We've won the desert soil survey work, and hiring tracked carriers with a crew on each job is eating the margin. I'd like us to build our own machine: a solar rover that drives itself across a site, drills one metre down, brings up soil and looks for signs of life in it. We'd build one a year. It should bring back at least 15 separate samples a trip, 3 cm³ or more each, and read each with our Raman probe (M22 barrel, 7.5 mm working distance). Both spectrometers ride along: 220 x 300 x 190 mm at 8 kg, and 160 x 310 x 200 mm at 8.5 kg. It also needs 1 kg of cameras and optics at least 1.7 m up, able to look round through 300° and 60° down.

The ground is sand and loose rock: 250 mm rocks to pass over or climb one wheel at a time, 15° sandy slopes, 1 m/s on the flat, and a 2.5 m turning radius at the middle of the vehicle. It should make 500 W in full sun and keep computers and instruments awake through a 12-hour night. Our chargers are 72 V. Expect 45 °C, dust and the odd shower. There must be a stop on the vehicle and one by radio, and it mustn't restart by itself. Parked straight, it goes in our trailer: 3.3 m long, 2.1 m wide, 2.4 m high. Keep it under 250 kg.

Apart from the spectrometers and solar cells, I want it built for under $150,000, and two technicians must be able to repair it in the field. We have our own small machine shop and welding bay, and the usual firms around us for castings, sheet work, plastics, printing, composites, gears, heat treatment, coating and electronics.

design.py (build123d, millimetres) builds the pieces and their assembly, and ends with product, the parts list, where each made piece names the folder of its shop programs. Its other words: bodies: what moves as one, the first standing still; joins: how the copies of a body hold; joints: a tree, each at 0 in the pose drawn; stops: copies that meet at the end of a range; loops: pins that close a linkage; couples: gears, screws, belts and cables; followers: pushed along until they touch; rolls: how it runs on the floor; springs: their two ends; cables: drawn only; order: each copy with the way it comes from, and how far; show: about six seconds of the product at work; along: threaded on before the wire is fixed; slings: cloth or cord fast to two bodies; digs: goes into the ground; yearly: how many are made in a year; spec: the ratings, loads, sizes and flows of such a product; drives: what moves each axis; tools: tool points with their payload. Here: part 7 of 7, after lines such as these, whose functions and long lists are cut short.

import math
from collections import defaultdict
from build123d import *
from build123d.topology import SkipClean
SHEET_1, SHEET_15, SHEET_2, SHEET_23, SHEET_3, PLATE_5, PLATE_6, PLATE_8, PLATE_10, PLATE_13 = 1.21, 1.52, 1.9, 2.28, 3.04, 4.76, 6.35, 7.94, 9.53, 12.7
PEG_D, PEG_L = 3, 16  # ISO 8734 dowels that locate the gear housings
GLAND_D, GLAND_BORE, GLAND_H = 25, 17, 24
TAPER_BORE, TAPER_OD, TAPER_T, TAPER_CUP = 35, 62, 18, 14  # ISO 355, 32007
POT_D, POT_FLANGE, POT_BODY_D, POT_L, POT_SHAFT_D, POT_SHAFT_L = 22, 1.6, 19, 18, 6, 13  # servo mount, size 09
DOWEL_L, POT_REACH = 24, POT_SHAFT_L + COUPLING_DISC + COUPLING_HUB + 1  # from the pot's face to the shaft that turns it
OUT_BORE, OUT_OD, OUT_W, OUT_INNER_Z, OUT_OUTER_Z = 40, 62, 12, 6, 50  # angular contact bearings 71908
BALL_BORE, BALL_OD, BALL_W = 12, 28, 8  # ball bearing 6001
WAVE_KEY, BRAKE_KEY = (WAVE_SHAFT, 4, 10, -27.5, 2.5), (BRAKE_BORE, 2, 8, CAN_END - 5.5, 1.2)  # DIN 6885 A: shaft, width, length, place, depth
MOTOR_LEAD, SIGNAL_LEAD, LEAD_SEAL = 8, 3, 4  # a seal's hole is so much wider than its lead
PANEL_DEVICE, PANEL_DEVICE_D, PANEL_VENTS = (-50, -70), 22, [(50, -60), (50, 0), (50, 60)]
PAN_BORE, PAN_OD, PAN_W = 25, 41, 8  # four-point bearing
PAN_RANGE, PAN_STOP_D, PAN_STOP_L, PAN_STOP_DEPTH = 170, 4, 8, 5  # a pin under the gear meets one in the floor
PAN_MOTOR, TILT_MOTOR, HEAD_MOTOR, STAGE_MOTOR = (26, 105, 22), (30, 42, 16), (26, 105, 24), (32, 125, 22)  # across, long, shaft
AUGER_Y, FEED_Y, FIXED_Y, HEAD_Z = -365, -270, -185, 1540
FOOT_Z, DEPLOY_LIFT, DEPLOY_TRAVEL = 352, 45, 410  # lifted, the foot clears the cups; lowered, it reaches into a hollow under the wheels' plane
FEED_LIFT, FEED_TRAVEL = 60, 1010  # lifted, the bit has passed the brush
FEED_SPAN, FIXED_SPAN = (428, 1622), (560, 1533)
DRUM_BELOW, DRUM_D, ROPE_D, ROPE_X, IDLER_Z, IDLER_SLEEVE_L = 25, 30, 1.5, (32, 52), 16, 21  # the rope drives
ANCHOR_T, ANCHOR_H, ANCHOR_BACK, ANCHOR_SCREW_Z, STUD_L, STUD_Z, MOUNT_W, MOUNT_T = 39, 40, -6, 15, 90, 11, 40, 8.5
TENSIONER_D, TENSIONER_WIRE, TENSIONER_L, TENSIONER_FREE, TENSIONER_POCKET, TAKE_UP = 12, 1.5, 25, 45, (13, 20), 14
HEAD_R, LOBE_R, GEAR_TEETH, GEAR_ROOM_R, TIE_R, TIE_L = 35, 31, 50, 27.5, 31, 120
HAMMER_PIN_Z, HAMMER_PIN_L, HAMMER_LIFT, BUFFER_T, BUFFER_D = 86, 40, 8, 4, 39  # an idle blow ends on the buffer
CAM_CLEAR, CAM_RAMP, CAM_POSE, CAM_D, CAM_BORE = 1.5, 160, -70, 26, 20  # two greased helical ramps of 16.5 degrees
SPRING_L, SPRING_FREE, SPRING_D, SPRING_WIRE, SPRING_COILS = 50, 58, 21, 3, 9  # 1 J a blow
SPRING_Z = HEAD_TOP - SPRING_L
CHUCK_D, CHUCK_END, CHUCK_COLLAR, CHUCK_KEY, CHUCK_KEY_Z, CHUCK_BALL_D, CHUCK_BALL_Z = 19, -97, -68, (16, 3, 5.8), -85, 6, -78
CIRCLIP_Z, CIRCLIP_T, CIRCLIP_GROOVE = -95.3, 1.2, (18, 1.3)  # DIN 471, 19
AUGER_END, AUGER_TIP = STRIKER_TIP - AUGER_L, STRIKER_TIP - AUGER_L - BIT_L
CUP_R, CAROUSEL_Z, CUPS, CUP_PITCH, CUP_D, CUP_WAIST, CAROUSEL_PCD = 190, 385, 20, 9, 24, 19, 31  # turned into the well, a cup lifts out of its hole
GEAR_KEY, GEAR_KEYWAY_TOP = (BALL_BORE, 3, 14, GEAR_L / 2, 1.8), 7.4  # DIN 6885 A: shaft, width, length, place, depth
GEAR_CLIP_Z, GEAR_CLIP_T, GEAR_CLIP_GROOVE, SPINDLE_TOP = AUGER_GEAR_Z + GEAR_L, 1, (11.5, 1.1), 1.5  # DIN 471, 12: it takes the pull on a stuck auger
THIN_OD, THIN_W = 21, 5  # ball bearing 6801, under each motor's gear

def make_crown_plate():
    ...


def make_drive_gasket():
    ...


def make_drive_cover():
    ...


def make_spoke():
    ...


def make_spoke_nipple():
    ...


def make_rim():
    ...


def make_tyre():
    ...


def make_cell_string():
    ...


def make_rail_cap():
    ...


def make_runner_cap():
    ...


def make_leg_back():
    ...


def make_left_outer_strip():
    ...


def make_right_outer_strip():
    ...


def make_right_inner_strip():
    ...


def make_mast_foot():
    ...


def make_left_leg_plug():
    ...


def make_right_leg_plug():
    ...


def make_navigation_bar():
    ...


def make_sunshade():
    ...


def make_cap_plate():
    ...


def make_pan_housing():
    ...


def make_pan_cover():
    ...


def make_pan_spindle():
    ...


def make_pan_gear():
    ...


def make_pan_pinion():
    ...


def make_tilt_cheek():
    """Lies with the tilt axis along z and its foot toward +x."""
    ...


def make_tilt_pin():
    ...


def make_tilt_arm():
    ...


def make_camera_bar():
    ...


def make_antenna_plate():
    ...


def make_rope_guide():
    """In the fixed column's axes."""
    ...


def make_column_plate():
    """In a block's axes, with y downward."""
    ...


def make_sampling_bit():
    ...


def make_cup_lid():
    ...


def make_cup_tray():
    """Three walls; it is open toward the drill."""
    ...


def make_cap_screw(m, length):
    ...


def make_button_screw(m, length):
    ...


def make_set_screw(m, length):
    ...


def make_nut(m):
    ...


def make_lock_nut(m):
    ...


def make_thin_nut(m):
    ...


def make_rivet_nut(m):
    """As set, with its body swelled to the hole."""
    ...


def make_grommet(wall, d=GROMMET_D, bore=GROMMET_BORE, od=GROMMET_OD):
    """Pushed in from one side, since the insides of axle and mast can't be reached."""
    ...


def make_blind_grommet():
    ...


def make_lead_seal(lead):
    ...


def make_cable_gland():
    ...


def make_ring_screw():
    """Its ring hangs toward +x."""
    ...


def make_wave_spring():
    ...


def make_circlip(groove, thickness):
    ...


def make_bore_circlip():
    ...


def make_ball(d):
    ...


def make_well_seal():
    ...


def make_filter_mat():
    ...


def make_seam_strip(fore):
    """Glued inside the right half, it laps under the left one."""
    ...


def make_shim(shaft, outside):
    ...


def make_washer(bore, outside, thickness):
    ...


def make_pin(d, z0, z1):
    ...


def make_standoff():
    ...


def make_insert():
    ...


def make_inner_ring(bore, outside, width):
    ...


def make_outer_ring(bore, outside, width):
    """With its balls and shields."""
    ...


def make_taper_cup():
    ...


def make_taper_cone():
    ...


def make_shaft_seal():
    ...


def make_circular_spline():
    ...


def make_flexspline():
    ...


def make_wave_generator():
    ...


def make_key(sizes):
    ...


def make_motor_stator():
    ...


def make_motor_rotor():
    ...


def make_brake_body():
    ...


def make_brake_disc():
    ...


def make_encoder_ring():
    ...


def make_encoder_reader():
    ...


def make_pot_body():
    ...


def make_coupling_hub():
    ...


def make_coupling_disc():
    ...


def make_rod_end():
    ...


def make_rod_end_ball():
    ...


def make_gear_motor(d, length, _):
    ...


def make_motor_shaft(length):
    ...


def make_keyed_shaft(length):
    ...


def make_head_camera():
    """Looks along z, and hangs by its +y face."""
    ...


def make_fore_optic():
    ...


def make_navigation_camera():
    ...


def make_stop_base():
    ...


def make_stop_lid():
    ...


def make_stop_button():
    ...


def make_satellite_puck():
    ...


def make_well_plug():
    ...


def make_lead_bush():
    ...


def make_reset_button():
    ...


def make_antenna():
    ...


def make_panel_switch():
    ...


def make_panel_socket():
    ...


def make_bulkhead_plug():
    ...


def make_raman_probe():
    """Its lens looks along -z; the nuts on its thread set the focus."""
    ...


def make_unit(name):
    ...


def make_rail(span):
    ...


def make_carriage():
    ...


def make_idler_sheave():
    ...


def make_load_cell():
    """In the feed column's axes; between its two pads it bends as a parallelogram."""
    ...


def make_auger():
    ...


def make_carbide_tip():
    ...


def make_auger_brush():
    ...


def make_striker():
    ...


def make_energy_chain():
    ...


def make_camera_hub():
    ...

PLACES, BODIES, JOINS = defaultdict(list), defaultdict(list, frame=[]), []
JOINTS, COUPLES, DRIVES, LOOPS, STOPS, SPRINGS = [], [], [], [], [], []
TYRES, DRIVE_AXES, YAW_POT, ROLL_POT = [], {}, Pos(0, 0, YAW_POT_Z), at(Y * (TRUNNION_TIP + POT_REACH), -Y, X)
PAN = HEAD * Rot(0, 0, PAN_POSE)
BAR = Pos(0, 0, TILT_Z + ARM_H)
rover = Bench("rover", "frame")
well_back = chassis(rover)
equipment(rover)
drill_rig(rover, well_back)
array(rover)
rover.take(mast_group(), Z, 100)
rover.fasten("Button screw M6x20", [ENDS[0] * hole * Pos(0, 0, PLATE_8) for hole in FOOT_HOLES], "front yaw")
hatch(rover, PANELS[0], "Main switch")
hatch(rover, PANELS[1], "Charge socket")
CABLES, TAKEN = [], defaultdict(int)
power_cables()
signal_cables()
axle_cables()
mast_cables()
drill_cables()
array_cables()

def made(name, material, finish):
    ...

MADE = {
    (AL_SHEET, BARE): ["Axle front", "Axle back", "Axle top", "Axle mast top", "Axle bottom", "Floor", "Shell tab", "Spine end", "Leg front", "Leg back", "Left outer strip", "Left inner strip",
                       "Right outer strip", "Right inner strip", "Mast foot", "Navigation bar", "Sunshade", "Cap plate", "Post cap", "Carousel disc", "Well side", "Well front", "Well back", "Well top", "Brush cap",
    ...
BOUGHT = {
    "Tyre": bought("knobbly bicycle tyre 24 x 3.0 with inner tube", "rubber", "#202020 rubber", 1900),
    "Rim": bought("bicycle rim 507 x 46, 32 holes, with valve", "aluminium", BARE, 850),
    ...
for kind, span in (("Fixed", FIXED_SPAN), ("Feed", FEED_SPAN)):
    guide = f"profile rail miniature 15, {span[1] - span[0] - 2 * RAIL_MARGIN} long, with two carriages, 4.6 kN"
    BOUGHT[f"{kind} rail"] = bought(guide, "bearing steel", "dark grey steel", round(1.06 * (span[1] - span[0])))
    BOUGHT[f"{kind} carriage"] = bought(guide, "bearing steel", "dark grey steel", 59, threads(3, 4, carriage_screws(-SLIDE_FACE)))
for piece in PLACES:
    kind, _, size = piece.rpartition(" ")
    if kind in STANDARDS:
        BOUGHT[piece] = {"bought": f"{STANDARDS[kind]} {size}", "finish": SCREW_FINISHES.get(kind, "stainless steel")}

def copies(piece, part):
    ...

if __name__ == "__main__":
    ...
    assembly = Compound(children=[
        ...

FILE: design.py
        *copies("Left outer strip", make_left_outer_strip()),  # Left outer strip
        *copies("Right inner strip", make_right_inner_strip()),  # Right inner strip
        *copies("Right outer strip", make_right_outer_strip()),  # Right outer strip
        *copies("Leg back", make_leg_back()),  # Leg back
        *copies("Mast foot", make_mast_foot()),  # Mast foot
        *copies("Navigation bar", make_navigation_bar()),  # Navigation bar
        *copies("Sunshade", make_sunshade()),  # Sunshade
        *copies("Pan spindle", make_pan_spindle()),  # Pan spindle
        *copies("Tilt cheek", make_tilt_cheek()),  # Tilt cheek
        *copies("Tilt pin", make_tilt_pin()),  # Tilt pin
        *copies("Pan cover", make_pan_cover()),  # Pan cover
        *copies("Pan gear", make_pan_gear()),  # Pan gear
        *copies("Pan housing", make_pan_housing()),  # Pan housing
        *copies("Pan pinion", make_pan_pinion()),  # Pan pinion
        *copies("Tilt arm", make_tilt_arm()),  # Tilt arm
        *copies("Camera bar", make_camera_bar()),  # Camera bar
        *copies("Cap plate", make_cap_plate()),  # Cap plate
        *copies("Left leg plug", make_left_leg_plug()),  # Left leg plug
        *copies("Right leg plug", make_right_leg_plug()),  # Right leg plug
        *copies("Crown plate", make_crown_plate()),  # Crown plate
        *copies("Drive cover", make_drive_cover()),  # Drive cover
        *copies("Drive gasket", make_drive_gasket()),  # Drive gasket
        *copies("Column plate", make_column_plate()),  # Column plate
        *copies("Antenna plate", make_antenna_plate()),  # Antenna plate
        *copies("Rope guide", make_rope_guide()),  # Rope guide
        *copies("Sampling bit", make_sampling_bit()),  # Sampling bit
        *copies("Cup lid", make_cup_lid()),  # Cup lid
        *copies("Cup tray", make_cup_tray()),  # Cup tray
        *copies("Rail cap", make_rail_cap()),  # Rail cap
        *copies("Runner cap", make_runner_cap()),  # Runner cap
        *copies("Well grommet", make_grommet(SHEET_15)),  # Well grommet
        *copies("Well seal", make_well_seal()),  # Well seal
        *copies("Well plug", make_well_plug()),  # Well plug
        *copies("Lead bush", make_lead_bush()),  # Lead bush
        *copies("Cable gland", make_cable_gland()),  # Cable gland
        *copies("Gland nut", make_nut(GLAND_D)),  # Gland nut
        *copies("Bulkhead socket", make_panel_socket()),  # Bulkhead socket
        *copies("Bulkhead plug", make_bulkhead_plug()),  # Bulkhead plug
        *copies("Ball bearing outer ring", make_outer_ring(BALL_BORE, BALL_OD, BALL_W)),  # Ball bearing outer ring
        *copies("Ball bearing inner ring", make_inner_ring(BALL_BORE, BALL_OD, BALL_W)),  # Ball bearing inner ring
        *copies("Post washer", make_washer(5.3, 15, 1.2)),  # Post washer
        *copies("Pivot bearing outer ring", make_taper_cup()),  # Pivot bearing outer ring
        *copies("Pivot bearing inner ring", make_taper_cone()),  # Pivot bearing inner ring
        *copies("Wall grommet", make_grommet(SHEET_3)),  # Wall grommet
        *copies("Blind grommet", make_blind_grommet()),  # Blind grommet
        *copies("Motor lead grommet", make_lead_seal(MOTOR_LEAD)),  # Motor lead grommet
        *copies("Signal lead grommet", make_lead_seal(SIGNAL_LEAD)),  # Signal lead grommet
        *copies("Dowel", make_pin(6, 0, DOWEL_L)),  # Dowel
        *copies("Potentiometer", make_pot_body()),  # Potentiometer
        *copies("Potentiometer shaft", make_pin(POT_SHAFT_D, -6, POT_SHAFT_L)),  # Potentiometer shaft
        *copies("Coupling hub", make_coupling_hub()),  # Coupling hub
        *copies("Coupling disc", make_coupling_disc()),  # Coupling disc
        *copies("Kingpin shim", make_shim(50, TAPER_OD)),  # Kingpin shim
        *copies("Output bearing outer ring", make_outer_ring(OUT_BORE, OUT_OD, OUT_W)),  # Output bearing outer ring
        *copies("Output bearing inner ring", make_inner_ring(OUT_BORE, OUT_OD, OUT_W)),  # Output bearing inner ring
        *copies("Output shim", make_shim(OUT_BORE, 50)),  # Output shim
        *copies("Shaft seal", make_shaft_seal()),  # Shaft seal
        *copies("Flexspline", make_flexspline()),  # Flexspline
        *copies("Circular spline", make_circular_spline()),  # Circular spline
        *copies("Motor rotor", make_motor_rotor()),  # Motor rotor
        *copies("Key", make_key(WAVE_KEY)),  # Key
        *copies("Brake key", make_key(BRAKE_KEY)),  # Brake key
        *copies("Gear key", make_key(GEAR_KEY)),  # Gear key
        *copies("Wave generator", make_wave_generator()),  # Wave generator
        *copies("Shaft washer", make_washer(3.2, 14, 1)),  # Shaft washer
        *copies("Motor stator", make_motor_stator()),  # Motor stator
        *copies("Wave spring", make_wave_spring()),  # Wave spring
        *copies("Brake body", make_brake_body()),  # Brake body
        *copies("Brake disc", make_brake_disc()),  # Brake disc
        *copies("Encoder ring", make_encoder_ring()),  # Encoder ring
        *copies("Encoder reader", make_encoder_reader()),  # Encoder reader
        *copies("Spoke", make_spoke()),  # Spoke
        *copies("Rim", make_rim()),  # Rim
        *copies("Spoke nipple", make_spoke_nipple()),  # Spoke nipple
        *copies("Tyre", make_tyre()),  # Tyre
        *copies("Trunnion shim", make_shim(TAPER_BORE, 45)),  # Trunnion shim
        *copies("Rod end", make_rod_end()),  # Rod end
        *copies("Rod end ball", make_rod_end_ball()),  # Rod end ball
        *copies("Battery pack", make_unit("Battery pack")),  # Battery pack
        *copies("Computer", make_unit("Computer")),  # Computer
        *copies("Motion controller", make_unit("Motion controller")),  # Motion controller
        *copies("Servo amplifier", make_unit("Servo amplifier")),  # Servo amplifier
        *copies("Power tracker", make_unit("Power tracker")),  # Power tracker
        *copies("Converter", make_unit("Converter")),  # Converter
        *copies("Radio", make_unit("Radio")),  # Radio
        *copies("Gyro", make_unit("Gyro")),  # Gyro
        *copies("Drill controller", make_unit("Drill controller")),  # Drill controller
        *copies("Raman spectrometer", make_unit("Raman spectrometer")),  # Raman spectrometer
        *copies("Reflectance spectrometer", make_unit("Reflectance spectrometer")),  # Reflectance spectrometer
        *copies("Terminal rail", make_unit("Terminal rail")),  # Terminal rail
        *copies("Contactor", make_unit("Contactor")),  # Contactor
        *copies("Fuse holder", make_unit("Fuse holder")),  # Fuse holder
        *copies("Standoff", make_standoff()),  # Standoff
        *copies("Rivet nut M4", make_rivet_nut(4)),  # Rivet nut M4
        *copies("Fixed carriage", make_carriage()),  # Fixed carriage
        *copies("Fixed rail", make_rail(FIXED_SPAN)),  # Fixed rail
        *copies("Idler sleeve", make_washer(6, 12, IDLER_SLEEVE_L)),  # Idler sleeve
        *copies("Idler sheave", make_idler_sheave()),  # Idler sheave
        *copies("Stage motor", make_gear_motor(*STAGE_MOTOR)),  # Stage motor
        *copies("Stage motor shaft", make_keyed_shaft(STAGE_MOTOR[2])),  # Stage motor shaft
        *copies("Antenna", make_antenna()),  # Antenna
        *copies("Rope stud", make_pin(4, -STUD_L / 2, STUD_L / 2)),  # Rope stud
        *copies("Rope spring", make_washer(TENSIONER_D - 2 * TENSIONER_WIRE, TENSIONER_D, TENSIONER_L)),  # Rope spring
        *copies("Stop sleeve", make_washer(4.3, 8, TENSIONER_L)),  # Stop sleeve
        *copies("Stud washer", make_washer(4.3, 12, 1)),  # Stud washer
        *copies("Load cell", make_load_cell()),  # Load cell
        *copies("Feed carriage", make_carriage()),  # Feed carriage
        *copies("Feed rail", make_rail(FEED_SPAN)),  # Feed rail
        *copies("Auger motor", make_gear_motor(*HEAD_MOTOR)),  # Auger motor
        *copies("Auger motor shaft", make_keyed_shaft(HEAD_MOTOR[2])),  # Auger motor shaft
        *copies("Hammer motor", make_gear_motor(*HEAD_MOTOR)),  # Hammer motor
        *copies("Hammer motor shaft", make_keyed_shaft(HEAD_MOTOR[2])),  # Hammer motor shaft
        *copies("Hammer pin", make_pin(6, 0, HAMMER_PIN_L)),  # Hammer pin
        *copies("Hammer buffer", make_washer(CAM_D + 1, BUFFER_D, BUFFER_T)),  # Hammer buffer
        *copies("Striker", make_striker()),  # Striker
        *copies("Gear bearing outer ring", make_outer_ring(BALL_BORE, THIN_OD, THIN_W)),  # Gear bearing outer ring
        *copies("Gear bearing inner ring", make_inner_ring(BALL_BORE, THIN_OD, THIN_W)),  # Gear bearing inner ring
        *copies("Housing dowel", make_pin(PEG_D, 0, PEG_L)),  # Housing dowel
        *copies("Chuck ball", make_ball(CHUCK_BALL_D)),  # Chuck ball
        *copies("Circlip", make_circlip(CIRCLIP_GROOVE[0], CIRCLIP_T)),  # Circlip
        *copies("Bore circlip", make_bore_circlip()),  # Bore circlip
        *copies("Gear circlip", make_circlip(GEAR_CLIP_GROOVE[0], GEAR_CLIP_T)),  # Gear circlip
        *copies("Auger", make_auger()),  # Auger
        *copies("Carbide tip", make_carbide_tip()),  # Carbide tip
        *copies("Auger brush", make_auger_brush()),  # Auger brush
        *copies("Energy chain", make_energy_chain()),  # Energy chain
        *copies("Raman probe", make_raman_probe()),  # Raman probe
        *copies("Charge socket", make_panel_socket()),  # Charge socket
        *copies("Panel nut", make_nut(PANEL_DEVICE_D)),  # Panel nut
        *copies("Main switch", make_panel_switch()),  # Main switch
        *copies("Threaded insert", make_insert()),  # Threaded insert
        *copies("Filter mat", make_filter_mat()),  # Filter mat
        *copies("Front seam strip", make_seam_strip(-1)),  # Front seam strip
        *copies("Rear seam strip", make_seam_strip(1)),  # Rear seam strip
        *copies("Stop base", make_stop_base()),  # Stop base
        *copies("Stop lid", make_stop_lid()),  # Stop lid
        *copies("Stop button", make_stop_button()),  # Stop button
        *copies("Satellite puck", make_satellite_puck()),  # Satellite puck
        *copies("Reset button", make_reset_button()),  # Reset button
        *copies("Button nut", make_nut(12)),  # Button nut
        *copies("Ring screw M6x16", make_ring_screw()),  # Ring screw M6x16
        *copies("Cell string", make_cell_string()),  # Cell string
        *copies("Washer M5", make_washer(5.3, 10, 1)),  # Washer M5
        *copies("Rivet nut M5", make_rivet_nut(5)),  # Rivet nut M5
        *copies("Navigation camera", make_navigation_camera()),  # Navigation camera
        *copies("Camera hub", make_camera_hub()),  # Camera hub
        *copies("Tilt motor", make_gear_motor(*TILT_MOTOR)),  # Tilt motor
        *copies("Tilt motor shaft", make_motor_shaft(TILT_MOTOR[2])),  # Tilt motor shaft
        *copies("Pan bearing outer ring", make_outer_ring(PAN_BORE, PAN_OD, PAN_W)),  # Pan bearing outer ring
        *copies("Pan bearing inner ring", make_inner_ring(PAN_BORE, PAN_OD, PAN_W)),  # Pan bearing inner ring
        *copies("Pan motor", make_gear_motor(*PAN_MOTOR)),  # Pan motor
        *copies("Pan motor shaft", make_motor_shaft(PAN_MOTOR[2])),  # Pan motor shaft
        *copies("Stop pin", make_pin(PAN_STOP_D, 0, PAN_STOP_L)),  # Stop pin
        *copies("Head camera", make_head_camera()),  # Head camera
        *copies("Fore optic", make_fore_optic()),  # Fore optic
        *copies("Button screw M5x12", make_button_screw(5, 12)),  # Button screw M5x12
        *copies("Cap screw M5x25", make_cap_screw(5, 25)),  # Cap screw M5x25
        *copies("Cap screw M8x25", make_cap_screw(8, 25)),  # Cap screw M8x25
        *copies("Button screw M4x12", make_button_screw(4, 12)),  # Button screw M4x12
        *copies("Alloy screw M6x20", make_cap_screw(6, 20)),  # Alloy screw M6x20
        *copies("Cap screw M3x8", make_cap_screw(3, 8)),  # Cap screw M3x8
        *copies("Alloy screw M4x30", make_cap_screw(4, 30)),  # Alloy screw M4x30
        *copies("Cap screw M3x30", make_cap_screw(3, 30)),  # Cap screw M3x30
        *copies("Cap screw M3x35", make_cap_screw(3, 35)),  # Cap screw M3x35
        *copies("Set screw M3x5", make_set_screw(3, 5)),  # Set screw M3x5
        *copies("Cap screw M3x12", make_cap_screw(3, 12)),  # Cap screw M3x12
        *copies("Cap screw M6x20", make_cap_screw(6, 20)),  # Cap screw M6x20
        *copies("Hub screw M6x16", make_button_screw(6, 16)),  # Hub screw M6x16
        *copies("Alloy screw M6x30", make_cap_screw(6, 30)),  # Alloy screw M6x30
        *copies("Thin nut M6", make_thin_nut(6)),  # Thin nut M6
        *copies("Button screw M4x8", make_button_screw(4, 8)),  # Button screw M4x8
        *copies("Button screw M3x6", make_button_screw(3, 6)),  # Button screw M3x6
        *copies("Cap screw M3x10", make_cap_screw(3, 10)),  # Cap screw M3x10
        *copies("Button screw M4x16", make_button_screw(4, 16)),  # Button screw M4x16
        *copies("Button screw M3x16", make_button_screw(3, 16)),  # Button screw M3x16
        *copies("Alloy screw M4x50", make_cap_screw(4, 50)),  # Alloy screw M4x50
        *copies("Alloy screw M5x20", make_cap_screw(5, 20)),  # Alloy screw M5x20
        *copies("Lock nut M4", make_lock_nut(4)),  # Lock nut M4
        *copies("Nut M4", make_nut(4)),  # Nut M4
        *copies("Set screw M5x5", make_set_screw(5, 5)),  # Set screw M5x5
        *copies("Tie rod M3x120", make_pin(3, -TIE_L, 0)),  # Tie rod M3x120
        *copies("Lock nut M3", make_lock_nut(3)),  # Lock nut M3
        *copies("Cap screw M4x70", make_cap_screw(4, 70)),  # Cap screw M4x70
        *copies("Cap screw M4x16", make_cap_screw(4, 16)),  # Cap screw M4x16
        *copies("Button screw M5x16", make_button_screw(5, 16)),  # Button screw M5x16
        *copies("Cap screw M6x25", make_cap_screw(6, 25)),  # Cap screw M6x25
        *copies("Button screw M3x8", make_button_screw(3, 8)),  # Button screw M3x8
        *copies("Set screw M4x8", make_set_screw(4, 8)),  # Set screw M4x8
        *copies("Button screw M6x16", make_button_screw(6, 16)),  # Button screw M6x16
        *copies("Cap screw M6x16", make_cap_screw(6, 16)),  # Cap screw M6x16
        *copies("Button screw M4x10", make_button_screw(4, 10)),  # Button screw M4x10
        *copies("Black screw M4x8", make_button_screw(4, 8)),  # Black screw M4x8
        *copies("Cap screw M5x60", make_cap_screw(5, 60)),  # Cap screw M5x60
        *copies("Lock nut M5", make_lock_nut(5)),  # Lock nut M5
        *copies("Button screw M5x20", make_button_screw(5, 20)),  # Button screw M5x20
        *copies("Button screw M4x25", make_button_screw(4, 25)),  # Button screw M4x25

        *copies("Cap screw M3x16", make_cap_screw(3, 16)),  # Cap screw M3x16
        *copies("Button screw M3x12", make_button_screw(3, 12)),  # Button screw M3x12
        *copies("Button screw M3x10", make_button_screw(3, 10)),  # Button screw M3x10
        *copies("Button screw M6x20", make_button_screw(6, 20)),  # Button screw M6x20
        *copies("Button screw M4x6", make_button_screw(4, 6)),  # Button screw M4x6
    ])

product = {
    "name": "Zoe solar rover",
    "yearly": 1,
    "pieces": {**{name: made(name, *kind) for kind, names in MADE.items() for name in names}, **BOUGHT},
    "bodies": dict(BODIES),
    "joins": JOINS,
    "joints": JOINTS,
    "stops": STOPS,
    "loops": LOOPS,
    "couples": COUPLES,
    "drives": DRIVES,
    "followers": [{"joint": "hammer", "between": ["Hammer pin-1", "Hammer cam-1"], "toward": -1}],
    "springs": [{"copy": "Hammer spring-1", "from": ["hammer", [0, AUGER_Y, HEAD_Z + SPRING_Z]], "to": ["feed", [0, AUGER_Y, HEAD_Z + SPRING_Z + SPRING_L]]}, *SPRINGS],
    "slings": [["Energy chain-1", "deploy", "feed"]],
    "rolls": {"along": [0, -1, 0], "wheels": TYRES},
    "digs": ["Auger-1", "Sampling bit-1", "Carbide tip-1"],
    "tools": [{"on": "Camera bar-1", "at": (PAN * BAR).position, "payload_kg": 1},
              {"on": "Sampling bit-1", "at": [0, AUGER_Y, HEAD_Z + AUGER_TIP], "payload_kg": 10}],
    "cables": CABLES,
    "order": rover.steps,
    "show": [
        {"move": {"roll": 700, "pan": 70, "tilt": 25}, "seconds": 1.5},
        {"move": {"front yaw": 20, "rear yaw": -20, "pan": -110}, "seconds": 1.2},
        {"move": {"front yaw": 0, "rear yaw": 0, "pan": 0, "tilt": 55}, "seconds": 0.8},
        {"move": {"deploy": FOOT_Z}, "seconds": 0.8},
        {"move": {"feed": 700, "auger": -1080, "percussion": 720}, "seconds": 1.5, "steady": True},
        {"move": {"feed": 0}, "seconds": 0.7},
        {"move": {"deploy": -DEPLOY_LIFT, "tilt": 0}, "seconds": 0.6},
        {"move": {"carousel": 180 - (CUPS - 1) / 2 * CUP_PITCH}, "seconds": 0.6},
        {"move": {"feed": -FEED_LIFT, "auger": -1800}, "seconds": 0.6, "steady": True},
    ],
    "spec": {"grams": 208000, "volts": 72},
}
